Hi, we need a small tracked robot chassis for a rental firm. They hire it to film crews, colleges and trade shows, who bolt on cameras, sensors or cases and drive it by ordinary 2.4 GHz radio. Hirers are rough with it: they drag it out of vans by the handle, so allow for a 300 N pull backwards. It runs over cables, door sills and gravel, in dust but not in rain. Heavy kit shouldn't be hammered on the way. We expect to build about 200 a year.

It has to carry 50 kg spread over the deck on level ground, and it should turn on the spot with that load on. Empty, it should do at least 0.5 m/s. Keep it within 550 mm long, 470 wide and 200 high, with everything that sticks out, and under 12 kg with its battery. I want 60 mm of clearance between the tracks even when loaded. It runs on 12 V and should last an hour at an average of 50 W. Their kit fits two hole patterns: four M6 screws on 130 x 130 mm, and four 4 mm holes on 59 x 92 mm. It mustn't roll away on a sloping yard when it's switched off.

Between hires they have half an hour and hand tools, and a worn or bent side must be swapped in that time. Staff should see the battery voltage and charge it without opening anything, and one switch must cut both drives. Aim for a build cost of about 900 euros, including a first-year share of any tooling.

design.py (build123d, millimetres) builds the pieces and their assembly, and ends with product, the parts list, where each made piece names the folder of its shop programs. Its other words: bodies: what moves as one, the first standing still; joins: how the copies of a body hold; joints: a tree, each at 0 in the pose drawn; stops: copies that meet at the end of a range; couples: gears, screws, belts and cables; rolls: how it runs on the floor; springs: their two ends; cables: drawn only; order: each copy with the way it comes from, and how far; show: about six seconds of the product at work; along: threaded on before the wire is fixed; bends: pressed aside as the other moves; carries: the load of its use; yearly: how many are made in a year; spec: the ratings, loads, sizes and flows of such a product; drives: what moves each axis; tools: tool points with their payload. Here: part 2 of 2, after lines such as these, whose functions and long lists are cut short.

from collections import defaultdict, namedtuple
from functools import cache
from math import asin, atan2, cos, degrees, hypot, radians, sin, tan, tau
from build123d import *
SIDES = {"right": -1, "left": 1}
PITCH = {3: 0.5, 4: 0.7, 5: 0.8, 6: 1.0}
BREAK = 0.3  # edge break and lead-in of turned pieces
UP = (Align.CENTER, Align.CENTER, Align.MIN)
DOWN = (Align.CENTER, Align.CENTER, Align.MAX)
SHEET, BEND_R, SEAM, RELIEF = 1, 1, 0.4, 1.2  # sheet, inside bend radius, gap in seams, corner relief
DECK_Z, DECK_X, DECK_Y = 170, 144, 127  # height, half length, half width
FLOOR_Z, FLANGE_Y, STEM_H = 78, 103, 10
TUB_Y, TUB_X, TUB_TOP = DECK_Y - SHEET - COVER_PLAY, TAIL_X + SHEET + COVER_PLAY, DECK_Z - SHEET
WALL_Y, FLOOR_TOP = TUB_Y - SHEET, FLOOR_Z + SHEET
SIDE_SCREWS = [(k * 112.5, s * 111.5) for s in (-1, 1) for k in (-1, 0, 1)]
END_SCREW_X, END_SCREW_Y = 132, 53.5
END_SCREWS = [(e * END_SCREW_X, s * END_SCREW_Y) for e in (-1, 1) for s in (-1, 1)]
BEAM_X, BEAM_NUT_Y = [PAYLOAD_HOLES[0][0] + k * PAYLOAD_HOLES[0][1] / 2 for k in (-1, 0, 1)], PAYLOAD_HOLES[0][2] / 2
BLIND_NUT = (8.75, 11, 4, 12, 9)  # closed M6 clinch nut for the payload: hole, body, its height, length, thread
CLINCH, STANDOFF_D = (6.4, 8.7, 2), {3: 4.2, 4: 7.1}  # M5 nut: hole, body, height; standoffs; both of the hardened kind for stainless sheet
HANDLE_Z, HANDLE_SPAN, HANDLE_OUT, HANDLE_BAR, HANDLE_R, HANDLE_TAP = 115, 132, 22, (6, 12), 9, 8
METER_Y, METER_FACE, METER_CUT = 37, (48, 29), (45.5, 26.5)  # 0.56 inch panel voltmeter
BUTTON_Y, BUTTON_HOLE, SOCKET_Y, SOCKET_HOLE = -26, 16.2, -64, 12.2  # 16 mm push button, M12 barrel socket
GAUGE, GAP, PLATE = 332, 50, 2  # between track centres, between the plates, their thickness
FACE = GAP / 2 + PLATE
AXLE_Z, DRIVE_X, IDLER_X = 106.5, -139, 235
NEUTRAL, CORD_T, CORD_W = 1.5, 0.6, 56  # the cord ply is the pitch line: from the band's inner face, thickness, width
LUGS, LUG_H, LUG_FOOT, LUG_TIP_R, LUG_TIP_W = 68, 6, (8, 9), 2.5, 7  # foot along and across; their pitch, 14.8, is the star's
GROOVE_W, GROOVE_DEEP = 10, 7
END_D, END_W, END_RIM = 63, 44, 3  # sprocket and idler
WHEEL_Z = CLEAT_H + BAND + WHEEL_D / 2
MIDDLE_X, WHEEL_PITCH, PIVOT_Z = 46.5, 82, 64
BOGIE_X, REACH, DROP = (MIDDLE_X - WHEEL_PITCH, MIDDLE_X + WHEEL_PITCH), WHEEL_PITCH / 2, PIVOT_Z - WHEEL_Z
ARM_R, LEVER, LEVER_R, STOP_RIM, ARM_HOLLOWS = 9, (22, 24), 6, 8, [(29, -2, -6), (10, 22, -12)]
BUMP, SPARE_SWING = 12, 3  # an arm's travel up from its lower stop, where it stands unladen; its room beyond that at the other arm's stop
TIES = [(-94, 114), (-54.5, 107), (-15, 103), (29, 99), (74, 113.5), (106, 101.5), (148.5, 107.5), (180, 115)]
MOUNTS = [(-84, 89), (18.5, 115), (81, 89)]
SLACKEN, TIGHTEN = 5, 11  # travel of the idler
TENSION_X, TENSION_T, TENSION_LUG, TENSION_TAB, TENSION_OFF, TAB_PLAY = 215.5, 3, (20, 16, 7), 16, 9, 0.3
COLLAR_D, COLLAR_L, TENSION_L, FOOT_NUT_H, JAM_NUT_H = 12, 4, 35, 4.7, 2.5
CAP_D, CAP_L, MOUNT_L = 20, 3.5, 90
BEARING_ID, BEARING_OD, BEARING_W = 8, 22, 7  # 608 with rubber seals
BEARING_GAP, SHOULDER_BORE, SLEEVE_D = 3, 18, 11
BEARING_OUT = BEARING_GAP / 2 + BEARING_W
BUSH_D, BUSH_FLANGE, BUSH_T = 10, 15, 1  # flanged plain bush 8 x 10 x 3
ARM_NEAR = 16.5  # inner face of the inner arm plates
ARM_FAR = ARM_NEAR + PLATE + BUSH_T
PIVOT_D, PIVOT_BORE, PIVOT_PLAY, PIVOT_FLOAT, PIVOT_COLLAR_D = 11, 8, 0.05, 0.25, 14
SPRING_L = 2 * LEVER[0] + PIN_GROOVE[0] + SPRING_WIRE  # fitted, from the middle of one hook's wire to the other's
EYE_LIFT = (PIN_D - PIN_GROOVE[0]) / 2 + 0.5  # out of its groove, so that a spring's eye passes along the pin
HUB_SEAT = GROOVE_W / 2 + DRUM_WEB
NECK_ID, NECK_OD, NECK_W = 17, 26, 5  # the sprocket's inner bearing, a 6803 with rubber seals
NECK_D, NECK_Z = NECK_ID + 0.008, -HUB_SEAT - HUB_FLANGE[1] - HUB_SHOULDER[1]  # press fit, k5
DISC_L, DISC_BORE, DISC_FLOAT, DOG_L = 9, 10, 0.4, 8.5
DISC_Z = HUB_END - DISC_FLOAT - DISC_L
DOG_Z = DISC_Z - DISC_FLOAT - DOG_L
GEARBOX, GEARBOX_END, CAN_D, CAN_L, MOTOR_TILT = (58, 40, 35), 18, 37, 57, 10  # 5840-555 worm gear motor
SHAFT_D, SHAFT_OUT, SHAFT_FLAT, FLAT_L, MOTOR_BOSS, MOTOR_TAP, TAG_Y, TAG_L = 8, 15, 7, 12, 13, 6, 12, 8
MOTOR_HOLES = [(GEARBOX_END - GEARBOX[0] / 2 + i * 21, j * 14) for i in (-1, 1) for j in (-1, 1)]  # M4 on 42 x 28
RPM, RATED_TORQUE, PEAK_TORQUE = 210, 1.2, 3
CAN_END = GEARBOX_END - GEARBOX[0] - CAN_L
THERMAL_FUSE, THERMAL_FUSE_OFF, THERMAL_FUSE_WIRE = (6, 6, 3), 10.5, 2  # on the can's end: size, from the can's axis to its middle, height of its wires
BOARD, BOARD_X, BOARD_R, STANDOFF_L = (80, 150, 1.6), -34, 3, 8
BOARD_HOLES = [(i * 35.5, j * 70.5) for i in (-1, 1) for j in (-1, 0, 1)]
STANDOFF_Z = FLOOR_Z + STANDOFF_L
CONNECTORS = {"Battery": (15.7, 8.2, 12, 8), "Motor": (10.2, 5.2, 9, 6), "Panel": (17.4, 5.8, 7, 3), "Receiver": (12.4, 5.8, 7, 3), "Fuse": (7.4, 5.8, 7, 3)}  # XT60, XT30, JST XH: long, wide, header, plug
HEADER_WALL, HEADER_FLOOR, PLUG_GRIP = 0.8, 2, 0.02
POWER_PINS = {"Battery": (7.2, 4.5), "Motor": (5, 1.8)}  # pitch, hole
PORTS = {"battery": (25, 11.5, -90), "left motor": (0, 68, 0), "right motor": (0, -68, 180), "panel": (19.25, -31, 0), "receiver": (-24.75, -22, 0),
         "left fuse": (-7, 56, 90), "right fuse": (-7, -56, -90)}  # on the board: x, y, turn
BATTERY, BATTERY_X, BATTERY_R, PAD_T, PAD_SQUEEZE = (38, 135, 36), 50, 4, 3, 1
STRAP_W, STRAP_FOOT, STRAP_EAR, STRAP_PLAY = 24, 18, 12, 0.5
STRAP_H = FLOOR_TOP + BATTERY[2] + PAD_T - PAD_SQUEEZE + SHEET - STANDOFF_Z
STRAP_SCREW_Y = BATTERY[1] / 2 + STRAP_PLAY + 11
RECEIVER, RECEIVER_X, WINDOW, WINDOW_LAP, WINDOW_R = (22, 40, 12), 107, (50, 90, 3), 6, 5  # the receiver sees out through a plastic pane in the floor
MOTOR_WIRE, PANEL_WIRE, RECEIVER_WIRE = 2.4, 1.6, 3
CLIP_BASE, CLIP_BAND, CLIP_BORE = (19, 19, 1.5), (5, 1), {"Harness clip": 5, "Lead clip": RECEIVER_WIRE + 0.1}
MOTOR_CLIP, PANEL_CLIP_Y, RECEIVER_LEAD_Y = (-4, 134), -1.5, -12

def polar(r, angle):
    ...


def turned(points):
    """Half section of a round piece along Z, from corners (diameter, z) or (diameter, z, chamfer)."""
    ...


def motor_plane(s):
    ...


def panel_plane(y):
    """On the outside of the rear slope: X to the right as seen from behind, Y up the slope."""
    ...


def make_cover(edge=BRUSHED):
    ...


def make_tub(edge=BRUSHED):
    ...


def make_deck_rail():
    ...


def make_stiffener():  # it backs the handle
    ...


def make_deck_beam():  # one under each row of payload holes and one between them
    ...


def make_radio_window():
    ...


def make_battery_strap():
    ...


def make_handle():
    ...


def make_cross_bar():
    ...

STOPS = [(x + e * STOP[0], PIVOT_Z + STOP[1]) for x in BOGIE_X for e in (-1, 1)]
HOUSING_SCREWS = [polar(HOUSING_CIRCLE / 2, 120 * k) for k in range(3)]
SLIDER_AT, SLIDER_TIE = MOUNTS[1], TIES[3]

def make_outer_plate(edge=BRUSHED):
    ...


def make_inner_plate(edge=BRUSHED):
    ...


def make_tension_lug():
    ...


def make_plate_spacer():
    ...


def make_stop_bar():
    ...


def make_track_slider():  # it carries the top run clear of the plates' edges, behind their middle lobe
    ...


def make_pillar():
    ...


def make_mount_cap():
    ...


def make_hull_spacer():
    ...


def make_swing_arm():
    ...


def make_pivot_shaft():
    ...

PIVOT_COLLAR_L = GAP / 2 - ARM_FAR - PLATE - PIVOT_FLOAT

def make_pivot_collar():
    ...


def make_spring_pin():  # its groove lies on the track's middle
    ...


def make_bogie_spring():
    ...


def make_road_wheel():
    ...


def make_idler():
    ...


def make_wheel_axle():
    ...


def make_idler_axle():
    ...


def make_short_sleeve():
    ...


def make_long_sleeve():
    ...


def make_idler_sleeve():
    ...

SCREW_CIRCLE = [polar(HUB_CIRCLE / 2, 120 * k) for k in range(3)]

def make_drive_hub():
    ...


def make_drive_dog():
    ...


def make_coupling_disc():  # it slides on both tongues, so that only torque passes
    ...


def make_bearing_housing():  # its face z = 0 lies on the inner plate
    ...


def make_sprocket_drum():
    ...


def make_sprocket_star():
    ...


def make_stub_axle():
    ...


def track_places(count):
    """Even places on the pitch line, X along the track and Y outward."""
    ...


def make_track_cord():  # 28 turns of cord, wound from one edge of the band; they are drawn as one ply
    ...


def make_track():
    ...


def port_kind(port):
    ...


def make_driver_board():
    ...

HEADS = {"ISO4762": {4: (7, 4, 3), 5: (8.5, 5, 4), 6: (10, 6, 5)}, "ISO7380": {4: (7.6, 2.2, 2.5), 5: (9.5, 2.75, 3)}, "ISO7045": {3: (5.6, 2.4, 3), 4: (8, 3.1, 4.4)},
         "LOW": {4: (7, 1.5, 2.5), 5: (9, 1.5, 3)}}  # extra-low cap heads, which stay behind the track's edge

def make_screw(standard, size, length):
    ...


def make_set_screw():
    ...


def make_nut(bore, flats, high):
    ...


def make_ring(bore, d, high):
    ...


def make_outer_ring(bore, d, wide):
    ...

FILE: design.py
def make_pivot_bush():
    with BuildPart() as bush:
        revolve(turned([(PIVOT_BORE, -PLATE), (BUSH_D, -PLATE, BREAK), (BUSH_D, 0), (BUSH_FLANGE, 0), (BUSH_FLANGE, BUSH_T), (PIVOT_BORE, BUSH_T, BREAK)]))
    return bush.part


def make_payload_nut():  # the sheet flows into a groove in its shank, which is drawn plain
    hole, d, high, long, deep = BLIND_NUT
    with BuildPart() as nut:
        revolve(turned([(0, deep), (6, deep), (6, -0.9), (hole, -0.9), (hole, 0), (d, 0), (d, high), (hole, high), (hole, long, 1), (0, long)]))
    return nut.part


def make_clinch_nut(size):
    hole, d, high = CLINCH
    with BuildPart() as nut:
        revolve(turned([(size, -0.9), (hole, -0.9), (hole, 0), (d, 0), (d, high), (size, high)]))
    return nut.part


def make_gearbox():
    long, wide, high = GEARBOX
    with BuildPart() as gearbox:
        with BuildSketch(), Locations((GEARBOX_END - long / 2, 0)):
            RectangleRounded(long, wide, 3)
        extrude(amount=-high)
        with BuildSketch(Plane.XY.offset(-2)), Locations((GEARBOX_END - long / 2, 0)):
            RectangleRounded(long, wide, 3)
            RectangleRounded(long - 0.8, wide - 0.8, 2.6, mode=Mode.SUBTRACT)
        extrude(amount=-0.4, mode=Mode.SUBTRACT)  # the joint under the cover plate
        Cylinder(MOTOR_BOSS / 2, 1, align=UP)
        Cylinder(SHAFT_D / 2 + 0.05, 2 * high, mode=Mode.SUBTRACT)
        with Locations(*MOTOR_HOLES):
            Cylinder(2, MOTOR_TAP, align=DOWN, mode=Mode.SUBTRACT)
    return gearbox.part


CAN_Z = -CAN_D / 2 - 0.5


def make_motor_can():
    with BuildPart() as can:
        with BuildSketch(Plane.YZ.offset(CAN_END)), Locations((0, CAN_Z)):
            Circle(CAN_D / 2)
        extrude(amount=CAN_L)
        fillet(can.edges().sort_by(Axis.X)[0], 1.5)
        with BuildSketch(Plane.YZ.offset(CAN_END)), Locations((0, CAN_Z)):
            Circle(6.5)  # rear bearing
        extrude(amount=-3)
    return can.part


def make_motor_tags():
    with BuildPart() as tags:
        with Locations(*[(CAN_END - TAG_L / 2, s * TAG_Y, CAN_Z) for s in (-1, 1)]):
            Box(TAG_L, 0.5, 2.8)
            Cylinder(0.6, 3, rotation=(90, 0, 0), mode=Mode.SUBTRACT)
    return tags.part


def make_motor_shaft():
    with BuildPart() as shaft:
        revolve(turned([(0, -GEARBOX[2]), (SHAFT_D, -GEARBOX[2], 0.4), (SHAFT_D, SHAFT_OUT, 0.4), (0, SHAFT_OUT)]))
        with Locations((SHAFT_FLAT, 0, SHAFT_OUT)):
            Box(SHAFT_D, SHAFT_D, FLAT_L, align=DOWN, mode=Mode.SUBTRACT)
    return shaft.part


METER_H, METER_DEEP, METER_WINDOW = 3, 14, (37, 19)


def make_voltmeter():
    wide, high = METER_CUT
    with BuildPart() as meter:
        Box(*METER_FACE, METER_H, align=UP)
        Box(wide - 0.2, high - 0.2, METER_DEEP, align=DOWN)
        for z, grow in ((METER_H, 7), (0.5, 0)):
            with BuildSketch(Plane.XY.offset(z)):
                Rectangle(METER_WINDOW[0] + grow, METER_WINDOW[1] + grow)
        loft(mode=Mode.SUBTRACT)
        add(make_voltmeter_window(), mode=Mode.SUBTRACT)
        for s in (-1, 1):  # snap catches
            with BuildSketch(Plane.XZ):
                Polygon(*[(s * (wide / 2 + x), z - SHEET) for x, z in [(-0.1, 0), (-0.1, -6), (0.5, 0)]][::s], align=None)
            extrude(amount=4, both=True)
    return meter.part


def make_voltmeter_window():
    with BuildPart() as window:
        Box(METER_WINDOW[0] + 3, METER_WINDOW[1] + 3, 1)
    return window.part


BUTTON_BARREL = 16  # barrel thread, major diameter
BUTTON_HEAD = 18  # head diameter
BUTTON_HEAD_H = 2  # head height
BUTTON_BUTTON = 12  # button diameter
BUTTON_RAISE = 0.3  # how far the button stands above the head
BUTTON_TRAVEL = 2.5  # button travel
BUTTON_THREAD_L = 15  # threaded length behind the panel's front
BUTTON_DEPTH = 26  # depth behind the panel's front, without the tabs
BUTTON_TABS = [[-4.0, 0], [0, 0], [4.0, 0]]  # tabs' places, x and y
BUTTON_TAB_L = 7  # tab length
BUTTON_NUT = 18  # nut across flats
BUTTON_PANEL = 2  # panel thickness for which the nut is drawn
BUTTON_RING = []  # diameter of the light ring, on lit sizes


def make_button_body():
    with BuildPart() as body:
        with Locations((0, 0, BUTTON_HEAD_H / 2)):
            Cylinder(BUTTON_HEAD / 2, BUTTON_HEAD_H)
        chamfer(body.edges().sort_by(Axis.Z)[-1], 0.8)
        with Locations((0, 0, -BUTTON_THREAD_L / 2)):
            Cylinder(BUTTON_BARREL / 2, BUTTON_THREAD_L)
        with Locations((0, 0, -BUTTON_DEPTH / 2)):
            Cylinder(BUTTON_BARREL / 2 - 1, BUTTON_DEPTH)  # plastic switch block
        with Locations(*[(x, y, -BUTTON_DEPTH - BUTTON_TAB_L / 2) for x, y in BUTTON_TABS]):
            Box(0.5, 2.2 if BUTTON_BARREL < 14 else 2.8, BUTTON_TAB_L)
        with Locations(*[Location((x, y, -BUTTON_DEPTH - BUTTON_TAB_L + 2), (0, 90, 0)) for x, y in BUTTON_TABS]):
            Cylinder(0.6, 1, mode=Mode.SUBTRACT)
        for ring in BUTTON_RING:  # light ring round the button
            with Locations((0, 0, BUTTON_HEAD_H)):
                Cylinder(ring / 2, 0.5, mode=Mode.SUBTRACT)
        with Locations((0, 0, BUTTON_HEAD_H - 2.6 - BUTTON_TRAVEL)):
            Cylinder(BUTTON_BUTTON / 2 + 0.1, 9, align=(Align.CENTER, Align.CENTER, Align.MIN), mode=Mode.SUBTRACT)
    return body.part


def make_button_button():
    with BuildPart() as button:
        with Locations((0, 0, BUTTON_HEAD_H - 2.5)):
            Cylinder(BUTTON_BUTTON / 2, 2.5 + BUTTON_RAISE, align=(Align.CENTER, Align.CENTER, Align.MIN))
        fillet(button.edges().sort_by(Axis.Z)[-1], 0.25)
    return button.part


def make_button_nut():
    with BuildPart() as nut:
        with BuildSketch(Plane.XY.offset(-BUTTON_PANEL)):
            RegularPolygon(BUTTON_NUT / 2, 6, major_radius=False)
            Circle(BUTTON_BARREL / 2 + 0.04, mode=Mode.SUBTRACT)
        extrude(amount=-3)
    return nut.part


SOCKET_L, SOCKET_TAGS, SOCKET_TAG_L, SOCKET_NUT_H, CAP_RING = 14, [(0, 0), (-4, 0), (4, 0)], 4.5, 4.3, 1


def make_socket_body():
    with BuildPart() as body:
        revolve(turned([(0, -SOCKET_L), (12, -SOCKET_L), (12, 0), (13.8, 0), (13.8, 2, 0.5), (6.3, 2), (6.3, -8), (0, -8)]))
    return body.part


def make_socket_contacts():
    with BuildPart() as contacts:
        with Locations((0, 0, -8)):
            Cylinder(1.2, 9, align=UP)
        with Locations(*[(x, y, -SOCKET_L) for x, y in SOCKET_TAGS]):
            Box(0.4, 2.2, SOCKET_TAG_L, align=DOWN)
    return contacts.part


def make_socket_cap():
    """Rubber dust cap: a ring under the socket's flange, a strap, and the plug with its pull tab."""
    seat = CAP_RING + 2
    with BuildPart() as cap:
        revolve(turned([(12, 0), (17, 0), (17, CAP_RING), (12, CAP_RING)]))
        revolve(turned([(0, seat + 2.5), (0, seat), (3, seat), (3, seat - 3), (6.3, seat - 3), (6.3, seat), (13, seat), (13, seat + 2.5, 0.6)]))
        with BuildSketch(Plane.YZ):
            with Locations((-7, (seat + 2.5) / 2)):
                SlotOverall(12, seat + 2.5)
                SlotOverall(12 - 2 * CAP_RING, seat + 2.5 - 2 * CAP_RING, mode=Mode.SUBTRACT)
            with Locations((-7, 0)):
                Rectangle(20, 2 * seat + 3, align=(Align.MIN, Align.CENTER), mode=Mode.SUBTRACT)
        extrude(amount=2.5, both=True)
        with BuildSketch(Plane.XY.offset(seat + 1.5)), Locations((0, 6)):
            SlotOverall(9, 5, rotation=90)
        extrude(amount=1)
    return cap.part


def make_block(size, radius):
    with BuildPart() as block:
        with BuildSketch(Plane.YZ):
            RectangleRounded(*size[1:], radius, align=(Align.CENTER, Align.MIN))
        extrude(amount=size[0] / 2, both=True)
    return block.part


def keyed(kind, wall=0):
    """A connector's outline; two corners are cut off, so that the plug goes in one way only."""
    long, wide = (v - 2 * wall for v in CONNECTORS[kind][:2])
    with BuildSketch() as outline:
        Rectangle(long, wide)
        chamfer(outline.vertices().group_by(Axis.X)[0], wide / 4)
    return outline.sketch


def make_header(kind):
    with BuildPart() as header:
        extrude(keyed(kind), CONNECTORS[kind][2])
        with BuildSketch(Plane.XY.offset(HEADER_FLOOR)):
            add(keyed(kind, HEADER_WALL))
        extrude(amount=CONNECTORS[kind][2], mode=Mode.SUBTRACT)
    return header.part


def make_plug(kind):
    """Its nose points down, and its grip stands on z = 0."""
    with BuildPart() as plug:
        extrude(keyed(kind), CONNECTORS[kind][3])
        extrude(keyed(kind, HEADER_WALL - PLUG_GRIP), HEADER_FLOOR + 0.5 - CONNECTORS[kind][2])
    return plug.part


def clip_height(kind):
    return CLIP_BASE[2] + CLIP_BAND[1] + CLIP_BORE[kind] / 2


def make_clip(kind):
    """A self-adhesive base, and a tie drawn shut round leads that run along X."""
    with BuildPart() as clip:
        Box(*CLIP_BASE, align=UP)
        with BuildSketch(Plane.YZ), Locations((0, clip_height(kind))):
            Circle(CLIP_BORE[kind] / 2 + CLIP_BAND[1])
            Rectangle(CLIP_BORE[kind], clip_height(kind), align=(Align.CENTER, Align.MAX))
            Circle(CLIP_BORE[kind] / 2, mode=Mode.SUBTRACT)
        extrude(amount=CLIP_BAND[0] / 2, both=True)
    return clip.part


# ---- Layout: where each copy stands, what it moves with, and how it goes in
places, bodies = defaultdict(list), defaultdict(list, frame=[])
joins, joints, stops, couples, springs, bends, drives, cables, wheels, order = ([] for _ in range(10))


def copy(piece, place, body="frame"):
    places[piece].append(place)
    bodies[body].append(name := f"{piece}-{len(places[piece])}")
    return name


def stand(at, z_dir, x_dir=None):
    return Plane(at, x_dir=x_dir, z_dir=z_dir).location


def across(s, x, out, z, way=1):
    """On side s, this far outward of the track's middle; its Z points outward (way 1) or toward the hull (way -1)."""
    return stand((x, s * (GAUGE / 2 + out), z), (0, s * way, 0), (1, 0, 0))


def upright(s, x, out, z, heading=1):
    """A plate that stands between out and out + PLATE, its X forward (heading 1) or back."""
    y = s * (GAUGE / 2 + out + PLATE / 2) + heading * PLATE / 2
    return stand((x, y, z), (0, -heading, 0), (heading, 0, 0))


def put(names, way=None, travel=30, **more):
    return {"put": [names] if isinstance(names, str) else names, **({"from": list(way), "travel": travel} if way else {}), **more}


def group(name, steps):
    order.append({"group": name, "steps": steps})
    return "@" + name


def hinge(name, parent, at, axis=(0, 1, 0), **more):
    joints.append({"name": name, "type": "hinge", "on": parent, "moves": name, "at": list(at), "axis": list(axis), **more})


def pressed(piece, place, into, body="frame"):
    joins.append([name := copy(piece, place, body), into, "press"])
    return name


def bearing(s, x, z, way, fixed, turning, seat=None):
    rings = [copy("Bearing inner ring", across(s, x, way * BEARING_GAP / 2, z, way), fixed), copy("Bearing outer ring", across(s, x, way * BEARING_GAP / 2, z, way), turning)]
    joins.extend([[rings[1], seat, "press"]] * bool(seat))
    return rings


def wheel_set(name, s, x, z, carrier, kind, axle_kind, sleeves, way=1):
    """A wheel on its axle; sleeves: the kinds on the axle's +Z and -Z ends."""
    wheel, axle = copy(kind, across(s, x, 0, z), name), copy(axle_kind, across(s, x, 0, z, way), carrier)
    hinge(name, carrier, (x, s * GAUGE / 2, z))
    wheels.append((name, s, wheel))
    steps = [put(wheel), put(bearing(s, x, z, -1, carrier, name, wheel), (0, -s, 0)), put(axle, (0, s, 0), 50), put(bearing(s, x, z, 1, carrier, name), (0, s, 0))]
    steps += [put(copy(kind, across(s, x, w * BEARING_OUT, z, w), carrier), (0, s * w, 0)) for kind, w in zip(sleeves, (way, -way))]
    return group(name, steps)


def bogie(name, s, x, first, stop_bars):
    """Two interleaved forks on one shaft; the spring between their levers presses both wheels down."""
    shaft = copy("Pivot shaft", across(s, x, 0, PIVOT_Z))
    near, pins, middle, far, hooks = [], [], [], [], []
    for e, number, bar in zip((-1, 1), (first, first + 1), stop_bars):
        arm, o = f"{name} arm {number}", -e  # e: the way to the fork's wheel; o: the side of its far plate, 1 for outward
        wheel_at, pin_at, way = (x + e * REACH, WHEEL_Z), (x - e * LEVER[0], PIVOT_Z + LEVER[1]), (0, s * o, 0)
        plates = {w: copy("Swing arm", upright(s, x, w * (at + PLATE / 2) - PLATE / 2, PIVOT_Z, e), arm) for w, at in ((-o, ARM_NEAR), (o, ARM_FAR))}
        bushed = lambda w, at: group(f"{arm} {'far' if w == o else 'near'} plate", [
            put(plates[w]), put(pressed("Pivot bush", across(s, x, w * at, PIVOT_Z, -w), plates[w], arm), (0, -s * w, 0))])
        hinge(arm, "frame", (x, s * GAUGE / 2, PIVOT_Z), (0, -e, 0), range=[0, BUMP])
        stops.extend({"joint": arm, "at": at, "between": [plates[o], bar]} for at in (0, BUMP))
        wheel = wheel_set(f"{name} road wheel {number}", s, *wheel_at, arm, "Road wheel", "Wheel axle", ("Long sleeve", "Short sleeve"), o)
        pins.append(copy("Spring pin", across(s, pin_at[0], 0, pin_at[1], o), arm))
        screws = lambda w, at: put([copy(kind, across(s, p[0], w * (at + PLATE), p[1], w), arm)
                                    for kind, p in (("Axle screw, thread lock", wheel_at), ("Pin screw, thread lock", pin_at))], (0, s * w, 0))
        near.append(put(bushed(-o, ARM_NEAR), (0, -s * o, 0)))
        middle.append([put(wheel, way, 50), screws(-o, ARM_NEAR)])
        far += [put(bushed(o, ARM_FAR), way), screws(o, ARM_FAR),
                put(copy("Pivot collar", across(s, x, o * (GAP / 2 - PIVOT_COLLAR_L), PIVOT_Z, o)), way)]
        hooks.append([arm, [x - e * SPRING_L / 2, s * GAUGE / 2, pin_at[1]]])
    spring = copy("Bogie spring", stand(hooks[1][1], (1, 0, 0), (0, 0, 1)), hooks[1][0])
    springs.append({"copy": spring, "from": hooks[1], "to": hooks[0]})
    # The spring's eyes are closed: one goes over the first pin's free end, and the second pin through the other, before the forks are shut.
    # Off the frame the levers can close, so the spring goes on slack; the arms are then squeezed up to take the stop bars
    through_eye = [[EYE_LIFT, 0, 0], [0, s * GAP, 0]]
    return group(f"{name} bogie {first // 2 + 1}", [put(shaft), near[0], put(pins[0], (0, s, 0), 50), *middle[0],
                                                    put(spring, path=through_eye), put(pins[1], path=through_eye), near[1], *middle[1], *far])


def sprocket(name, s):
    """It runs in two bearings between the plates. The star's pockets stand at the lugs that lie on it."""
    body, out, back = name + " drive", (0, s, 0), (0, -s, 0)
    hub = copy("Drive hub", middle := sprocket_place(s), body)
    drums = [copy("Sprocket drum", middle * Rot(X=turn) * Pos(Z=GROOVE_W / 2), body) for turn in (180, 0)]
    star = copy("Sprocket star", middle * Pos(Z=-GROOVE_W / 2), body)
    screws = [copy("Sprocket screw, thread lock", middle * Pos(x, y, HUB_SEAT), body) for x, y in SCREW_CIRCLE]
    rings = bearing(s, DRIVE_X, AXLE_Z, 1, "frame", body, hub)
    # The 608 is first pressed on its stub axle, by the inner ring, and then into the hub by a sleeve on the outer ring: no force passes through the balls
    stub = group(name + " stub axle", [put(pressed("Stub axle", across(s, DRIVE_X, 0, AXLE_Z), rings[0])), put(rings, back)])
    neck = across(s, DRIVE_X, NECK_Z, AXLE_Z, -1)
    neck_rings = [pressed("Neck bearing inner ring", neck, hub, body), copy("Neck bearing outer ring", neck)]
    housing = copy("Bearing housing", across(s, DRIVE_X, -GAP / 2, AXLE_Z))
    return star, group(name + " sprocket", [put(hub), put(neck_rings, back), put(stub, out), put(drums[0], out), put(star, out), put(drums[1], out), put(screws, out),
                                            put(housing, back)])


def sprocket_place(s):
    lug = min((p.position for p in track_places(LUGS)), key=lambda p: p.X)
    return across(s, DRIVE_X, 0, AXLE_Z) * Rot(Z=180 - s * degrees(atan2(lug.Y - AXLE_Z, lug.X - DRIVE_X)))


def gear_motor(name, s):
    """The dog is fixed on the shaft on the bench, and passes through the wall with it."""
    body, middle = name + " drive", sprocket_place(s)
    motor = [copy(kind, motor_plane(s).location) for kind in ("Motor gearbox", "Motor can", "Motor tags")]
    shaft = copy("Motor shaft", middle * Pos(Z=WALL_Y - GAUGE / 2), body)
    drives.append({"joint": body, "by": [motor[0], shaft], "rated": RATED_TORQUE, "peak": PEAK_TORQUE, "speed": RPM * 6})  # no brake: the worm holds
    fuse = copy("Thermal fuse", motor_plane(s).location * Pos(CAN_END, 0, CAN_Z - THERMAL_FUSE_OFF) * Rot(Y=-90))
    joins.append([fuse, motor[1], "glue"])  # heat-conducting
    steps = [put(motor + [shaft]), put(fuse, -motor_plane(s).x_dir), put(copy("Drive dog", middle * Pos(Z=DOG_Z), body), (0, s, 0))]
    for turn, tip in ((0, SHAFT_FLAT - SHAFT_D / 2), (90, SHAFT_D / 2)):
        place = middle * Rot(Z=turn) * Pos(tip + 6, 0, DOG_Z + DOG_L / 2) * Rot(Y=90)
        steps.append(put(copy("Set screw, thread lock", place, body), Plane(place).z_dir, 12))
    return group(name + " motor", steps)


def track_unit(name, s):
    out, back, slide = (0, s, 0), (0, -s, 0), name + " idler slide"
    plates, bar_screws, screws, backed_off = {}, {}, {}, {}
    spacers, bars = ([copy(kind, across(s, x, 0, z)) for x, z in at] for kind, at in (("Plate spacer", TIES), ("Stop bar", STOPS)))
    bogies = [bogie(name, s, x, 2 * k + 1, bars[2 * k:2 * k + 2]) for k, x in enumerate(BOGIE_X)]
    idler = wheel_set(name + " idler", s, IDLER_X, AXLE_Z, slide, "Idler", "Idler axle", ("Idler sleeve",) * 2)
    star, drive = sprocket(name, s)
    for w, kind in ((-1, "Inner plate"), (1, "Outer plate")):
        way, label = (0, s * w, 0), f"{name} {kind.split()[0].lower()}"
        plate = copy(kind, upright(s, 0, w * (FACE - PLATE / 2) - PLATE / 2, 0))
        lug = copy("Tension lug", stand((TENSION_X - TENSION_T / 2, s * (GAUGE / 2 + w * FACE), AXLE_Z), (1, 0, 0), (0, 0, -s * w)))
        joins.append([lug, plate, "weld"])  # TIG, on the tab's end
        plates[w] = group(label + " plate", [put(plate), put(lug, way)])
        at = lambda x, z, lift=0: across(s, x, w * (FACE + lift), z, w)
        collar, clamp = copy("Idler collar", at(IDLER_X, AXLE_Z), slide), copy("Idler screw, thread lock", at(IDLER_X, AXLE_Z, COLLAR_L), slide)
        low = ("Low stop screw, thread lock", "Low pivot screw, thread lock")
        stop_screw, pivot_screw = low if w < 0 else ("Stop screw, thread lock", "Pivot screw, thread lock")
        bar_screws[w] = [copy(stop_screw, at(*p)) for p in STOPS] + [copy("Tie screw, thread lock", at(*p)) for p in TIES]
        screws[w] = [put([copy(pivot_screw, at(x, PIVOT_Z)) for x in BOGIE_X], way), put(collar, way)]
        adjuster, tip = label + " tension screw", IDLER_X - HEADS["ISO4762"][5][0] / 2
        line = lambda x, heading: stand((x, s * (GAUGE / 2 + w * (FACE + TENSION_OFF)), AXLE_Z), (heading, 0, 0), (0, 0, 1))
        bolt, foot = copy("Tension screw", line(tip - TENSION_L, -1), adjuster), copy("Tension foot nut, thread lock", line(tip, -1), adjuster)
        jam = copy("Jam nut", line(TENSION_X + TENSION_T / 2, 1))
        screws[w] += [put(bolt, (-1, 0, 0), 25), put(jam, (1, 0, 0), 16), put(foot, (1, 0, 0), 8), put(clamp, way)]
        backed_off[adjuster] = round((TENSION_X + TENSION_T / 2 + JAM_NUT_H + FOOT_NUT_H - tip) / PITCH[5] * 360)  # the foot meets the jam nut
        joints.append({"name": adjuster, "type": "screw", "on": "frame", "moves": adjuster, "at": list(line(TENSION_X, 1).position), "axis": [1, 0, 0], "pitch": PITCH[5],
                       "range": [backed_off[adjuster], TIGHTEN / PITCH[5] * 360], "after": {slide: TIGHTEN}})
    joints.insert(0, {"name": slide, "type": "slide", "on": "frame", "moves": slide, "at": [IDLER_X, s * GAUGE / 2, AXLE_Z], "axis": [1, 0, 0], "range": [-SLACKEN, TIGHTEN],
                      "after": backed_off, "holds_by": [collar, plate]})
    stops.extend({"joint": slide, "at": end, "between": [clamp, plate]} for end in (-SLACKEN, TIGHTEN))
    hinge(name + " drive", "frame", (DRIVE_X, s * GAUGE / 2, AXLE_Z))
    # It stands as it is set for use: 12 kN of stiffness, stretched 5 mm to 60 N, of which 25 N stay under the full load. The idler has 19 mm of loop in hand
    place = stand((0, s * GAUGE / 2, 0), (0, -1, 0), (1, 0, 0))
    track, cord = copy("Track", place), copy("Track cord", place)
    joins.append([track, cord, "overmould"])
    bends.append([cord, bodies[name + " idler"][0]])  # the idler stretches the cord as it slides
    for joint, _, wheel in [w for w in wheels if w[1] == s]:
        couples.append({"follows": joint, "drive": name + " drive", "between": [wheel, star], "belt": track})
    unit = group(name + " track unit", [
        put(plates[-1]), *[step for bar, screw in zip(bars + spacers, bar_screws[-1]) for step in (put(bar, out), put(screw, back))],
        put(bogies[0], out, 60), put(bogies[1], out, 60), screws[-1][0],
        put([copy("Pillar", across(s, x, 0, z)) for x, z in MOUNTS], out), put(copy("Track slider", stand((SLIDER_AT[0], s * GAUGE / 2, SLIDER_AT[1]), (0, -1, 0), (1, 0, 0))), out, 60),
        put(drive, out, 60), put([copy("Housing screw, thread lock", across(s, DRIVE_X + x, -FACE, AXLE_Z + z, -1)) for x, z in HOUSING_SCREWS], back), put(idler, out, 60),
        put(cord, in_place="wound"), put(track, in_place="wound"),  # one endless loop, laid over the wheels while the idler lies loose, 19 further back
        *screws[-1][1:], put(plates[1], out), put(bar_screws[1], out), *screws[1], put(copy("Stub axle screw, thread lock", across(s, DRIVE_X, FACE, AXLE_Z)), out)])
    stack = [put([copy(kind, across(s, x, FACE + lift, z)) for x, z in MOUNTS], out, travel)
             for kind, lift, travel in (("Mount cap", 0, 20), ("Mount washer", CAP_L, 20), ("Mount bolt, thread lock", CAP_L + 1, MOUNT_L + 10))]
    return [put(copy("Coupling disc", sprocket_place(s) * Pos(Z=DISC_Z), name + " drive"), out), put(unit, out, 40), *stack]


def port_place(port):
    x, y, turn = PORTS[port]
    return port_kind(port), Pos(BOARD_X + x, y, STANDOFF_Z + BOARD[2]) * Rot(Z=turn)


def pin(port, along):
    """Where a wire leaves a plug, and which way."""
    kind, place = port_place(port)
    return (place * Pos(along, 0, sum(CONNECTORS[kind][2:]))).position, (0, 0, 1)


def lead(d, colour, *points):
    cables.append({"d": d, "finish": colour + " rubber", "through": [["frame", [round(v, 2) for v in at], [round(v, 3) for v in way]] for at, way in points]})


def bundled(at, way, off, angle):
    """A lead's place in a bundle whose middle passes this point."""
    return Plane(at, x_dir=Vector(way).cross(Vector(0, 0, 1)), z_dir=way).from_local_coords(polar(off, angle)), way


def wire_up():
    for k, colour in enumerate(("red", "black")):
        start = Vector(BATTERY_X - STRAP_W / 2 - 3.5, BATTERY[1] / 2, FLOOR_TOP + 20 - 6 * k)
        end, _ = pin("battery", POWER_PINS["Battery"][0] * (0.5 - k))
        lead(3.4, colour, (start, (0, 1, 0)), (start + (-17, 17, 0), (-1, 0, 0)), ((end.X + 4 * k, 62, 114 - 6 * k), (-0.2, -1, 0.6)),
             (end + (0, 20, 24 - 6 * k), (0, -1, 0)), (end, (0, 0, -1)))
        for name, s in SIDES.items():
            plane, clip = motor_plane(s), Vector(MOTOR_CLIP[0], s * (WALL_Y - clip_height("Harness clip")), MOTOR_CLIP[1])
            loop = [(clip + (-8, -s * 40, 0), (1, s * 0.6, 0)), (clip + (18, -s * 16, 0), (0, s, 0)), (clip + (3, 0, 0), (-1, 0, 0)), (clip - (3, 0, 0), (-1, 0, 0))]
            tag = plane.from_local_coords((CAN_END - TAG_L + 1, s * (2 * k - 1) * TAG_Y, CAN_Z))
            leg = plane.from_local_coords((CAN_END - THERMAL_FUSE_WIRE, s * 2.5 * (0.5 - k), CAN_Z - THERMAL_FUSE_OFF - THERMAL_FUSE[0] / 2))
            lead(PANEL_WIRE, "yellow", pin(name + " fuse", 2.5 * (k - 0.5)), (leg, plane.z_dir))
            lead(MOTOR_WIRE, colour, pin(name + " motor", s * POWER_PINS["Motor"][0] * (0.5 - k)), *[bundled(*p, MOTOR_WIRE / 2, 90 + 180 * k) for p in loop], (tag, plane.x_dir))
    tags = [(METER_Y, -3, METER_DEEP, "black"), (METER_Y, 3, METER_DEEP, "red"), *[(BUTTON_Y, x, BUTTON_DEPTH + BUTTON_TAB_L - 1, "yellow") for x, _ in BUTTON_TABS[:2]],
            *[(SOCKET_Y, x, SOCKET_L + SOCKET_TAG_L - CAP_RING - 1, colour) for (x, _), colour in zip(SOCKET_TAGS[::2], ("red", "black"))]]
    clip, inside = panel_plane(PANEL_CLIP_Y), -SHEET - clip_height("Harness clip")
    slack = [((BOARD_X - 8, -5, 135), (-1, 1, 0)), ((BOARD_X - 55, 50, 114), (-1, 0, -0.4)), ((BOARD_X - 80, 16, 112), (-0.3, -1, 0.5)),  # enough to lift the cover off
             (clip.from_local_coords((0, 13, inside - 14)), clip.z_dir), *[(clip.from_local_coords((0, v, inside)), -clip.y_dir) for v in (3, -3)]]
    for k, (y, x, deep, colour) in enumerate(tags):
        plane, side = panel_plane(y), 1 if y < PANEL_CLIP_Y else -1
        fan = [(clip.from_local_coords((side * 8, -12 - k % 2 * 2, -20)), clip.x_dir * side - clip.z_dir),
               (plane.from_local_coords((x - side * 7, -9 - k % 2 * 2, -deep - 9)), plane.x_dir * side + plane.y_dir - plane.z_dir / 2)]
        lead(PANEL_WIRE, colour, pin("panel", 2.5 * (k - 2.5)), *[bundled(*p, PANEL_WIRE, (30, -30, 90, 150, -90, -150)[k]) for p in slack], *fan,
             (plane.from_local_coords((x, 0, -deep)), plane.z_dir))
    top, z = Vector(RECEIVER_X, RECEIVER_LEAD_Y, FLOOR_TOP + WINDOW[2] + RECEIVER[2]), STANDOFF_Z + STRAP_H + clip_height("Lead clip")
    lead(RECEIVER_WIRE, "grey", pin("receiver", 0), ((BOARD_X + 4, top.Y, 122), (1, 0.2, 0.1)), ((MOUNTS[1][0], top.Y, 126), (1, 0, 0)),
         *[((BATTERY_X + dx, top.Y, z), (1, 0, 0)) for dx in (-3, 3)], (top + (-26, 0, 27), (1, 0, -0.2)), (top, (0, 0, -1)))

def lay_out():
    up, down = (0, 0, 1), (0, 0, -1)
    tub = copy("Tub", Pos())
    rails = [copy("Deck rail", Rot(Z=turn) * Pos(-END_SCREW_X, 0, TUB_TOP)) for turn in (0, 180)]
    backing = copy("Stiffener", stand((TUB_X + SHEET, 0, HANDLE_Z), (-1, 0, 0), up))
    window = copy("Radio window", Pos(RECEIVER_X, 0, FLOOR_TOP))
    joins.extend([piece, tub, "weld"] for piece in (*rails, backing))  # spot welds through the tabs, and along the web behind the handle
    # The tub is coated after welding, and before the handle and the window go on
    joins.append([window, tub, "glue"])  # acrylic tape all round
    nuts = lambda screws, into: [pressed("Deck nut", stand((x, y, TUB_TOP - SHEET), down), into) for x, y in screws]
    rails = [group(f"deck rail {k + 1}", [put(rail), put(nuts(END_SCREWS[2 * k:2 * k + 2], rail), down)]) for k, rail in enumerate(rails)]
    side_nuts = [put(nuts([p for p in SIDE_SCREWS if p[1] * s > 0], tub), path=[[0, 0, -10], [0, -s * 30, 0], [0, 0, 40]]) for s in SIDES.values()]
    below = [pressed("Strap standoff", Pos(BATTERY_X, s * STRAP_SCREW_Y, FLOOR_Z), tub) for s in (-1, 1)]
    below += [pressed("Board standoff", Pos(BOARD_X + x, y, FLOOR_Z), tub) for x, y in BOARD_HOLES]
    hull = [put(tub), *side_nuts, put(below, down), put(backing, path=[[10, 0, 0], [0, 0, 70]]), *[put(rail, up) for rail in rails],
            put(copy("Handle", Pos(TUB_X, 0, HANDLE_Z)), (-1, 0, 0)),
            put([copy("Handle screw, thread lock", stand((TUB_X + 2 * SHEET, s * HANDLE_SPAN / 2, HANDLE_Z), (1, 0, 0))) for s in (-1, 1)], path=[[70, 0, 0], [0, 0, 70]]),
            put(window, path=[[0, 0, 45], [150, 0, 0]])]
    for (x, z), path in zip(MOUNTS, ([[0, 0, 45], [290, 0, 0]], [[0, 0, 15], [230, 0, 0]], [[0, 0, 45], [170, 0, 0]])):
        bar = copy("Cross bar", stand((x, 0, z), (0, 1, 0), (1, 0, 0)))
        hull += [put(bar, path=path), *[put(pressed("Hull spacer", across(s, x, -FACE, z, -1), bar), (0, s, 0)) for s in SIDES.values()]]
    units = []
    for name, s in SIDES.items():
        units += track_unit(name, s)
        hull += [put(gear_motor(name, s), path=[[0, -s * 18, 0], [0, 0, 10], [20, 0, 4], [0, -s * 27, 0], [25, 0, 0], [0, 0, 100]]),
                 put([copy("Motor screw, thread lock", motor_plane(s).location * Pos(x, y, SHEET)) for x, y in MOTOR_HOLES], (0, s, 0))]
    board, headers, plugs = copy("Driver board", Pos(BOARD_X, 0, STANDOFF_Z)), [], []
    for port in PORTS:
        kind, place = port_place(port)
        headers.append(copy(kind + " header", place))
        plugs.append(copy(kind + " plug", place * Pos(Z=CONNECTORS[kind][2])))
        joins.extend([[headers[-1], board, "solder"], [plugs[-1], headers[-1], "press"]])
    electrics = [put(group("board", [put(board), put(headers, up)]), up, 100),
                 put([copy("Board screw, thread lock", Pos(BOARD_X + x, y, STANDOFF_Z + BOARD[2])) for x, y in BOARD_HOLES], up),
                 put(copy("Battery", Pos(BATTERY_X, 0, FLOOR_TOP)), up, 100)]
    stuck = lambda kind, place, onto: joins.append([name := copy(kind, place), onto, "glue"]) or name  # self-adhesive
    strap = copy("Battery strap", Pos(BATTERY_X, 0, STANDOFF_Z))
    pad = stuck("Battery pad", Pos(BATTERY_X, 0, FLOOR_TOP + BATTERY[2] - PAD_SQUEEZE), strap)
    electrics += [put(group("strap", [put(strap), put(pad, down), put(stuck("Lead clip", Pos(BATTERY_X, RECEIVER_LEAD_Y, STANDOFF_Z + STRAP_H), strap), up)]), up, 100),
                  put([copy("Strap screw, thread lock", Pos(BATTERY_X, s * STRAP_SCREW_Y, STANDOFF_Z + SHEET)) for s in (-1, 1)], up),
                  put(stuck("Receiver", Pos(RECEIVER_X, 0, FLOOR_TOP + WINDOW[2]), window), up, 100),
                  *[put(stuck("Harness clip", stand((MOTOR_CLIP[0], s * WALL_Y, MOTOR_CLIP[1]), (0, -s, 0), (1, 0, 0)), tub), (0, -s, 0)) for s in (-1, 1)], put(plugs, up)]
    cover, face = copy("Cover", Pos()), panel_plane(0).z_dir
    meter, button, socket = (panel_plane(y).location for y in (METER_Y, BUTTON_Y, SOCKET_Y))
    case = copy("Voltmeter", meter)
    joins.append([case, cover, "snap"])
    joints.append({"name": "power button", "type": "slide", "on": "frame", "moves": "power button", "at": list(button.position), "axis": list(-face), "range": [0, BUTTON_TRAVEL]})
    beams = []
    for k, x in enumerate(BEAM_X):
        joins.append([beam := copy("Deck beam", Pos(x, 0, TUB_TOP)), cover, "weld"])  # spot welds along the web, before the cover is coated
        if k != 1:
            beam = group(f"deck beam {k + 1}", [put(beam), put([pressed("Payload nut", stand((x, s * BEAM_NUT_Y, TUB_TOP - SHEET), down), beam) for s in (-1, 1)], down)])
        beams.append(put(beam, down, 100))
    lid = group("cover", [
        put(cover), *beams, put([case, copy("Voltmeter window", meter)], face),
        put([copy("Button body", button), copy("Button", button, "power button")], face, 45), put(copy("Button nut", button * Pos(Z=BUTTON_PANEL - SHEET)), -face, 40),
        put([copy("Charge socket cap", socket), *[copy(kind, socket * Pos(Z=CAP_RING)) for kind in ("Charge socket", "Charge socket contacts")]], face),
        put(copy("Charge socket nut", socket * Pos(Z=-SHEET - SOCKET_NUT_H)), -face, 20),
        put(stuck("Harness clip", panel_plane(PANEL_CLIP_Y).location * Pos(Z=-SHEET) * Rot(180, 0, 90), cover), -face, 20)])
    order.extend([*hull, *units, *electrics, put(lid, up, 100), put([copy("Deck screw, thread lock", Pos(x, y, DECK_Z)) for x, y in SIDE_SCREWS + END_SCREWS], up)])


# Medium thread lock. Tightened to 0.6 N m (M3), 1.5 (M4), 3 (M5) and 5 (M6); the mount bolts to 4.5, the low heads to 1 (M4) and 2 (M5).
SCREWS = {"Deck screw, thread lock": ("ISO7380", 5, 6), "Handle screw, thread lock": ("ISO7045", 4, 8), "Motor screw, thread lock": ("ISO7045", 4, 6), "Board screw, thread lock": ("ISO7045", 3, 8),
          "Strap screw, thread lock": ("ISO7045", 4, 6), "Mount bolt, thread lock": ("ISO4762", 5, MOUNT_L), "Tie screw, thread lock": ("ISO7045", 4, 10), "Stop screw, thread lock": ("ISO4762", 4, 10),
          "Pivot screw, thread lock": ("ISO4762", 5, 10), "Axle screw, thread lock": ("ISO7380", 4, 8), "Pin screw, thread lock": ("ISO7380", 4, 8), "Idler screw, thread lock": ("ISO4762", 5, 16),
          "Stub axle screw, thread lock": ("ISO4762", 6, 10), "Sprocket screw, thread lock": ("ISO4762", 4, 22), "Housing screw, thread lock": ("ISO7045", 3, 8),
          "Low stop screw, thread lock": ("LOW", 4, 10), "Low pivot screw, thread lock": ("LOW", 5, 10),
          "Tension screw": ("ISO7380", 5, TENSION_L)}

if __name__ == "__main__":
    lay_out()
    wire_up()
    every = lambda piece, shape: [place * shape for place in places[piece]]
    screws = lambda piece: every(piece, make_screw(*SCREWS[piece]))
    assembly = Compound(children=[
        *every("Tub", make_tub()),  # Tub
        *every("Cover", make_cover()),  # Cover
        *every("Deck rail", make_deck_rail()),  # Deck rail
        *every("Stiffener", make_stiffener()),  # Stiffener
        *every("Deck beam", make_deck_beam()),  # Deck beam
        *every("Radio window", make_radio_window()),  # Radio window
        *every("Cross bar", make_cross_bar()),  # Cross bar
        *every("Handle", make_handle()),  # Handle
        *every("Outer plate", make_outer_plate()),  # Outer plate
        *every("Inner plate", make_inner_plate()),  # Inner plate
        *every("Tension lug", make_tension_lug()),  # Tension lug
        *every("Plate spacer", make_plate_spacer()),  # Plate spacer
        *every("Stop bar", make_stop_bar()),  # Stop bar
        *every("Track slider", make_track_slider()),  # Track slider
        *every("Pillar", make_pillar()),  # Pillar
        *every("Mount cap", make_mount_cap()),  # Mount cap
        *every("Hull spacer", make_hull_spacer()),  # Hull spacer
        *every("Swing arm", make_swing_arm()),  # Swing arm
        *every("Pivot shaft", make_pivot_shaft()),  # Pivot shaft
        *every("Pivot collar", make_pivot_collar()),  # Pivot collar
        *every("Spring pin", make_spring_pin()),  # Spring pin
        *every("Bogie spring", make_bogie_spring()),  # Bogie spring
        *every("Road wheel", make_road_wheel()),  # Road wheel
        *every("Wheel axle", make_wheel_axle()),  # Wheel axle
        *every("Short sleeve", make_short_sleeve()),  # Short sleeve
        *every("Long sleeve", make_long_sleeve()),  # Long sleeve
        *every("Idler", make_idler()),  # Idler
        *every("Idler axle", make_idler_axle()),  # Idler axle
        *every("Idler sleeve", make_idler_sleeve()),  # Idler sleeve
        *every("Drive hub", make_drive_hub()),  # Drive hub
        *every("Sprocket drum", make_sprocket_drum()),  # Sprocket drum
        *every("Sprocket star", make_sprocket_star()),  # Sprocket star
        *every("Stub axle", make_stub_axle()),  # Stub axle
        *every("Bearing housing", make_bearing_housing()),  # Bearing housing
        *every("Drive dog", make_drive_dog()),  # Drive dog
        *every("Coupling disc", make_coupling_disc()),  # Coupling disc
        *every("Track", make_track()),  # Track
        *every("Track cord", make_track_cord()),  # Track cord
        *every("Battery strap", make_battery_strap()),  # Battery strap
        *every("Driver board", make_driver_board()),  # Driver board
        *every("Motor gearbox", make_gearbox()),  # Motor gearbox
        *every("Motor can", make_motor_can()),  # Motor can
        *every("Motor tags", make_motor_tags()),  # Motor tags
        *every("Motor shaft", make_motor_shaft()),  # Motor shaft
        *every("Thermal fuse", make_block(THERMAL_FUSE, 0.5)),  # Thermal fuse
        *every("Bearing inner ring", make_ring(BEARING_ID, 12.5, BEARING_W)),  # Bearing inner ring
        *every("Bearing outer ring", make_outer_ring(13, BEARING_OD, BEARING_W)),  # Bearing outer ring
        *every("Neck bearing inner ring", make_ring(NECK_ID, 19.9, NECK_W)),  # Neck bearing inner ring
        *every("Neck bearing outer ring", make_outer_ring(20.4, NECK_OD, NECK_W)),  # Neck bearing outer ring
        *every("Battery", make_block(BATTERY, BATTERY_R)),  # Battery
        *every("Battery pad", make_block((STRAP_W - 4, BATTERY[1] - 2 * BATTERY_R - 6, PAD_T), 0.2)),  # Battery pad
        *every("Receiver", make_block(RECEIVER, 1.5)),  # Receiver
        *every("Battery header", make_header("Battery")),  # Battery header
        *every("Battery plug", make_plug("Battery")),  # Battery plug
        *every("Motor header", make_header("Motor")),  # Motor header
        *every("Motor plug", make_plug("Motor")),  # Motor plug
        *every("Panel header", make_header("Panel")),  # Panel header
        *every("Panel plug", make_plug("Panel")),  # Panel plug
        *every("Receiver header", make_header("Receiver")),  # Receiver header
        *every("Receiver plug", make_plug("Receiver")),  # Receiver plug
        *every("Fuse header", make_header("Fuse")),  # Fuse header
        *every("Fuse plug", make_plug("Fuse")),  # Fuse plug
        *every("Harness clip", make_clip("Harness clip")),  # Harness clip
        *every("Lead clip", make_clip("Lead clip")),  # Lead clip
        *every("Voltmeter", make_voltmeter()),  # Voltmeter
        *every("Voltmeter window", make_voltmeter_window()),  # Voltmeter window
        *every("Button body", make_button_body()),  # Button body
        *every("Button", make_button_button()),  # Button
        *every("Button nut", make_button_nut()),  # Button nut
        *every("Charge socket", make_socket_body()),  # Charge socket
        *every("Charge socket contacts", make_socket_contacts()),  # Charge socket contacts
        *every("Charge socket cap", make_socket_cap()),  # Charge socket cap
        *every("Charge socket nut", make_nut(12, 14, SOCKET_NUT_H)),  # Charge socket nut
        *every("Deck nut", make_clinch_nut(5)),  # Deck nut
        *every("Payload nut", make_payload_nut()),  # Payload nut
        *every("Strap standoff", make_ring(4, STANDOFF_D[4], STANDOFF_L)),  # Strap standoff
        *every("Board standoff", make_ring(3, STANDOFF_D[3], STANDOFF_L)),  # Board standoff
        *every("Pivot bush", make_pivot_bush()),  # Pivot bush
        *every("Idler collar", make_ring(5.3, COLLAR_D, COLLAR_L)),  # Idler collar
        *every("Mount washer", make_ring(5.3, 10, 1)),  # Mount washer
        *every("Jam nut", make_nut(5, 8, JAM_NUT_H)),  # Jam nut
        *every("Tension foot nut, thread lock", make_nut(5, 8, FOOT_NUT_H)),  # Tension foot nut, thread lock
        *every("Set screw, thread lock", make_set_screw()),  # Set screw, thread lock
        *screws("Deck screw, thread lock"),  # Deck screw, thread lock
        *screws("Handle screw, thread lock"),  # Handle screw, thread lock
        *screws("Motor screw, thread lock"),  # Motor screw, thread lock
        *screws("Board screw, thread lock"),  # Board screw, thread lock
        *screws("Strap screw, thread lock"),  # Strap screw, thread lock
        *screws("Mount bolt, thread lock"),  # Mount bolt, thread lock
        *screws("Tie screw, thread lock"),  # Tie screw, thread lock
        *screws("Stop screw, thread lock"),  # Stop screw, thread lock
        *screws("Pivot screw, thread lock"),  # Pivot screw, thread lock
        *screws("Low stop screw, thread lock"),  # Low stop screw, thread lock
        *screws("Low pivot screw, thread lock"),  # Low pivot screw, thread lock
        *screws("Axle screw, thread lock"),  # Axle screw, thread lock
        *screws("Pin screw, thread lock"),  # Pin screw, thread lock
        *screws("Idler screw, thread lock"),  # Idler screw, thread lock
        *screws("Stub axle screw, thread lock"),  # Stub axle screw, thread lock
        *screws("Sprocket screw, thread lock"),  # Sprocket screw, thread lock
        *screws("Housing screw, thread lock"),  # Housing screw, thread lock
        *screws("Tension screw"),  # Tension screw
    ])

STAINLESS, FREE_CUTTING, ALUMINIUM = "stainless steel 304", "stainless steel 303", "aluminium 6061-T6"
BLACK, BLACK_ANODISED = "#1c1e1d paint", "black anodised"
MADE = {"Tub": (STAINLESS, BLACK), "Cover": (STAINLESS, BLACK), "Deck rail": (STAINLESS, BLACK), "Cross bar": (ALUMINIUM, "aluminium"),
        "Handle": ("aluminium 6063-T6", "aluminium"), "Outer plate": (STAINLESS, BLACK), "Inner plate": (STAINLESS, BLACK), "Tension lug": (STAINLESS, BLACK),
        "Plate spacer": (ALUMINIUM, BLACK_ANODISED), "Pillar": (ALUMINIUM, BLACK_ANODISED), "Mount cap": (ALUMINIUM, BLACK_ANODISED), "Hull spacer": (ALUMINIUM, BLACK_ANODISED),
        "Swing arm": (STAINLESS, "stainless steel"), "Pivot shaft": (FREE_CUTTING, "stainless steel"), "Pivot collar": ("acetal (POM)", "black plastic"),
        "Spring pin": (FREE_CUTTING, "stainless steel"), "Bogie spring": ("spring steel", "blackened steel"), "Road wheel": (ALUMINIUM, BLACK_ANODISED),
        "Wheel axle": (FREE_CUTTING, "stainless steel"), "Short sleeve": (ALUMINIUM, "aluminium"), "Long sleeve": (ALUMINIUM, "aluminium"),
        "Idler": (ALUMINIUM, BLACK_ANODISED), "Idler axle": (FREE_CUTTING, "stainless steel"), "Idler sleeve": (ALUMINIUM, "aluminium"),
        "Drive hub": (ALUMINIUM, BLACK_ANODISED), "Sprocket drum": (ALUMINIUM, BLACK_ANODISED), "Sprocket star": (ALUMINIUM, BLACK_ANODISED),
        "Stub axle": (FREE_CUTTING, "stainless steel"), "Track": ("rubber NR", "#3d3f48 rubber"), "Battery strap": (STAINLESS, "stainless steel"), "Driver board": ("FR4", "green plastic"),
        "Stiffener": (STAINLESS, BLACK), "Radio window": ("ABS", "black plastic"), "Deck beam": (STAINLESS, BLACK), "Stop bar": (FREE_CUTTING, "stainless steel"),
        "Track slider": ("PA12", "black plastic"), "Bearing housing": (ALUMINIUM, BLACK_ANODISED), "Drive dog": (FREE_CUTTING, "stainless steel"),
        "Coupling disc": ("acetal (POM)", "black plastic")}
MOTOR = "worm gear motor 5840-555, 12 V 210 rpm, 31:1, 1.2 N m, 4 A, with suppression capacitors, shaft 8 mm"
METER = "LED panel voltmeter 48 x 29, 5 to 30 V, 20 mA, snap-in"
BUTTON = "panel push button 16 mm, latching, flush, 3 A"
SOCKET = "DC barrel socket with dust cap, panel 5.5 x 2.5, M12, 24 V 5 A"
WHEEL_BEARING = f"deep groove ball bearing 608-2RS, {BEARING_ID} x {BEARING_OD} x {BEARING_W}, sealed and greased for life"
NECK_BEARING = f"deep groove ball bearing 6803-2RS, {NECK_ID} x {NECK_OD} x {NECK_W}, sealed and greased for life"
HARD_CLINCH = {"material": "hardened stainless steel", "finish": "stainless steel"}  # the kind for 304 sheet, which is ordered at HRB 88 or less
PLUG_NAMES = {"Battery": ("XT60 30 A", "yellow plastic", 3.5), "Motor": ("XT30 15 A", "yellow plastic", 1),
              "Panel": ("JST XH 6-pin 3 A", "white plastic", 0.6), "Receiver": ("JST XH 4-pin 3 A", "white plastic", 0.4),
              "Fuse": ("JST XH 2-pin 3 A", "white plastic", 0.3)}


def drive(way, bumped=None):
    """The vehicle this far along, with the sprockets' angle that takes it there."""
    return {"roll": way, **{name + " drive": round(degrees(way / (END_D / 2 + NEUTRAL))) for name in SIDES},
            **{f"{name} arm {k}": 10 * (k == bumped) for name in SIDES for k in range(1, 5)}}


thread = lambda male, d, pitch, start, end: {"male": male, "d": d, "pitch": pitch, "from": start, "to": end}
unit = lambda name, material, finish, grams, **more: {"bought": name, "material": material, "finish": finish, "grams": grams, **more}

product = {
    "name": "Tracked robot chassis",
    "yearly": 200,
    "pieces": {
        **{name: {"folder": name.lower().replace(" ", "_"), "material": material, "finish": finish} for name, (material, finish) in MADE.items()},
        **{name: {"bought": f"{standard} M{size}x{length}", "finish": "stainless steel" if name in ("Tension screw", "Axle screw, thread lock", "Pin screw, thread lock") else "blackened steel"}
           for name, (standard, size, length) in SCREWS.items() if standard != "LOW"},
        "Low stop screw, thread lock": unit("socket cap screw M4x10, extra-low head 7 x 1.5", "steel", "blackened steel", 1.4,
                                            threads=[thread(True, 4, PITCH[4], [0, 0, 0], [0, 0, -10])]),
        "Low pivot screw, thread lock": unit("socket cap screw M5x10, extra-low head 9 x 1.5", "steel", "blackened steel", 2.2,
                                             threads=[thread(True, 5, PITCH[5], [0, 0, 0], [0, 0, -10])]),
        "Set screw, thread lock": {"bought": "ISO4026 M5x6", "finish": "blackened steel"},
        "Jam nut": {"bought": "ISO4035 M5", "finish": "blackened steel"},
        "Tension foot nut, thread lock": {"bought": "ISO4032 M5", "finish": "stainless steel"},
        "Mount washer": {"bought": "ISO7089 M5", "finish": "stainless steel"},
        "Deck nut": {"bought": "CLINCH M5", **HARD_CLINCH},
        "Strap standoff": {"bought": f"STANDOFF M4x{STANDOFF_L}", **HARD_CLINCH},
        "Board standoff": {"bought": f"STANDOFF M3x{STANDOFF_L}", **HARD_CLINCH},
        "Bearing inner ring": {"bought": WHEEL_BEARING, "material": "steel", "finish": "steel"},
        "Bearing outer ring": {"bought": WHEEL_BEARING, "material": "steel", "finish": "steel"},
        "Neck bearing inner ring": {"bought": NECK_BEARING, "material": "steel", "finish": "steel"},
        "Neck bearing outer ring": {"bought": NECK_BEARING, "material": "steel", "finish": "steel"},
        "Pivot bush": unit("flanged plain bush 8 x 10 x 3, flange 15, plastic", "filled pa6 with solid lubricant", "dark grey plastic", 0.3),
        "Payload nut": unit("self-clinching blind nut M6, closed end, hardened stainless", "stainless steel", "blackened steel", 4.5,
                            threads=[thread(False, 6, PITCH[6], [0, 0, -0.9], [0, 0, BLIND_NUT[4]])]),
        "Track cord": unit("rubberised nylon 66 tyre cord 940/2, 140 N, 28 turns", "nylon fabric", "#3d3f48 rubber", 37, flexible=True),
        "Idler collar": unit("aluminium round spacer M5 x 4, plain, outside 12", "aluminium", BLACK_ANODISED, 0.9),
        "Motor gearbox": unit(MOTOR, "zinc alloy", "zinc alloy", 215, threads=[thread(False, 4, PITCH[4], [x, y, 0], [x, y, -MOTOR_TAP]) for x, y in MOTOR_HOLES]),
        "Motor can": unit(MOTOR, "nickel steel", "nickel", 220),
        "Motor tags": unit(MOTOR, "brass", "brass", 0.2),
        "Motor shaft": unit(MOTOR, "steel", "steel", 19),
        "Thermal fuse": unit("one-shot thermal fuse 115 C, 2 A, flat case", "PA66", "white plastic", 0.3),
        "Battery": unit("lithium-ion battery pack 3S2P 18650, 11.1 V 6 Ah, with 30 A protection board, thermistor and XT60 lead", "lithium-ion cells", "blue plastic", 300),
        "Battery pad": unit("self-adhesive foam tape 20 x 3", "foam", "black foam", 1),
        "Receiver": unit("2.4 GHz radio control receiver, 5 V 30 mA, with built-in aerial and mounting tape", "ABS", "black plastic", 8),
        **{f"{kind} {half}": unit(f"{name} {what}", "PA66", finish, grams) for kind, (name, finish, grams) in PLUG_NAMES.items()
           for half, what in (("header", "board connector, upright"), ("plug", "cable plug"))},
        **{name: unit(f"self-adhesive cable tie mount 19 x 19, with tie, for a bundle of {d:.0f}", "PA66", "black plastic", 1) for name, d in CLIP_BORE.items()},
        "Voltmeter": unit(METER, "ABS", "black plastic", 16),
        "Voltmeter window": unit(METER, "acrylic", "#6b3a4a plastic", 1),
        "Button body": unit(BUTTON, STAINLESS, "stainless steel", 13.7, threads=[thread(True, BUTTON_BARREL, 1, [0, 0, 0], [0, 0, -BUTTON_THREAD_L])]),
        "Button": unit(BUTTON, STAINLESS, "stainless steel", 2.3),
        "Button nut": unit(BUTTON, "nickel brass", "nickel", 2.4, threads=[thread(False, BUTTON_BARREL, 1, [0, 0, -BUTTON_PANEL], [0, 0, -BUTTON_PANEL - 3])]),
        "Charge socket": unit(SOCKET, "PA6-GF30", "black plastic", 2, threads=[thread(True, 12, 1, [0, 0, -SOCKET_L], [0, 0, 0])]),
        "Charge socket contacts": unit(SOCKET, "nickel brass", "nickel", 0.6),
        "Charge socket cap": unit(SOCKET, "rubber", "black rubber", 0.6),
        "Charge socket nut": unit(SOCKET, "nickel brass", "nickel", 2, threads=[thread(False, 12, 1, [0, 0, 0], [0, 0, SOCKET_NUT_H])]),
    },
    "bodies": dict(bodies),
    "joins": joins,
    "joints": joints,
    "stops": stops,
    "couples": couples,
    "springs": springs,
    "bends": bends,
    "drives": drives,
    "rolls": {"along": [1, 0, 0], "wheels": []},
    # Rails. Battery: 11.1 V (12.6 full), 20 A through the XT60 plug and the board's blade fuse.
    # Motor rail: after the 22 A relay; each motor (4 A rated, 10 A stalled) has a VNH5019 bridge, a resettable fuse (holds 4 A, opens at 7 A in the warm hull)
    # and a 1.5 mm2 pair with an XT30 plug.
    # The worms hold the vehicle, so there are no brakes; nor are there encoders.
    # Button: 12 V, 0.5 A fuse, through the panel plug; it feeds the voltmeter and, through both motors' thermal fuses in series, the controller's run input and a timer.
    # The timer feeds the relay's coil from the battery. When the button's line opens, the controller ramps both drives down, and the timer drops the relay
    # a second later, whether or not the controller works.
    # Charge socket: 12.6 V, 3 A fuse, through the panel plug. Logic: 5 V, 0.1 A from the board's regulator behind the relay, for the controller and the receiver's lead.
    # The controller's program is no part of this design; it must hold each motor to 6 A after half a second, and ramp the speed over one second.
    # The resettable fuses don't open at 6 A, so it must also stop both drives while a motor's root mean square current over the last minute is above the rated 4 A.
    "cables": cables,
    "order": order,
    "show": [{"move": {"power button": BUTTON_TRAVEL}, "seconds": 0.3},
             {"move": drive(200), "seconds": 1.2},
             *[{"move": drive(200 + 80 * k, 5 - k), "seconds": 0.4, "steady": True} for k in range(1, 6)],
             {"move": drive(0), "seconds": 2.2}, {"move": {"power button": 0}, "seconds": 0.3}],
    "tools": [{"on": "Cover-1", "at": [0, 0, DECK_Z], "payload_kg": 50}],
    "carries": [{"on": ["Cover-1"], "newtons": 490}],  # spread over the deck; the rearmost arms then stand at 7.5 of their 12 degrees, and reach their stops at 1.3 g
    "spec": {"grams": 8700 + 550,
             "volts": 12, "watts": 50, "run_hours": 1,
             "use": "vehicle",  # it shakes as one; it is not sealed, but the deck's holes over the board end in closed nuts
             "loads": [{"on": "Handle-1", "newtons": 300, "way": [-1, 0, 0], "at": [TUB_X - HANDLE_OUT, 0, HANDLE_Z]},  # three times the robot's weight
                       *[{"joint": name + " drive", "newton_metres": PEAK_TORQUE} for name in SIDES]]},
}
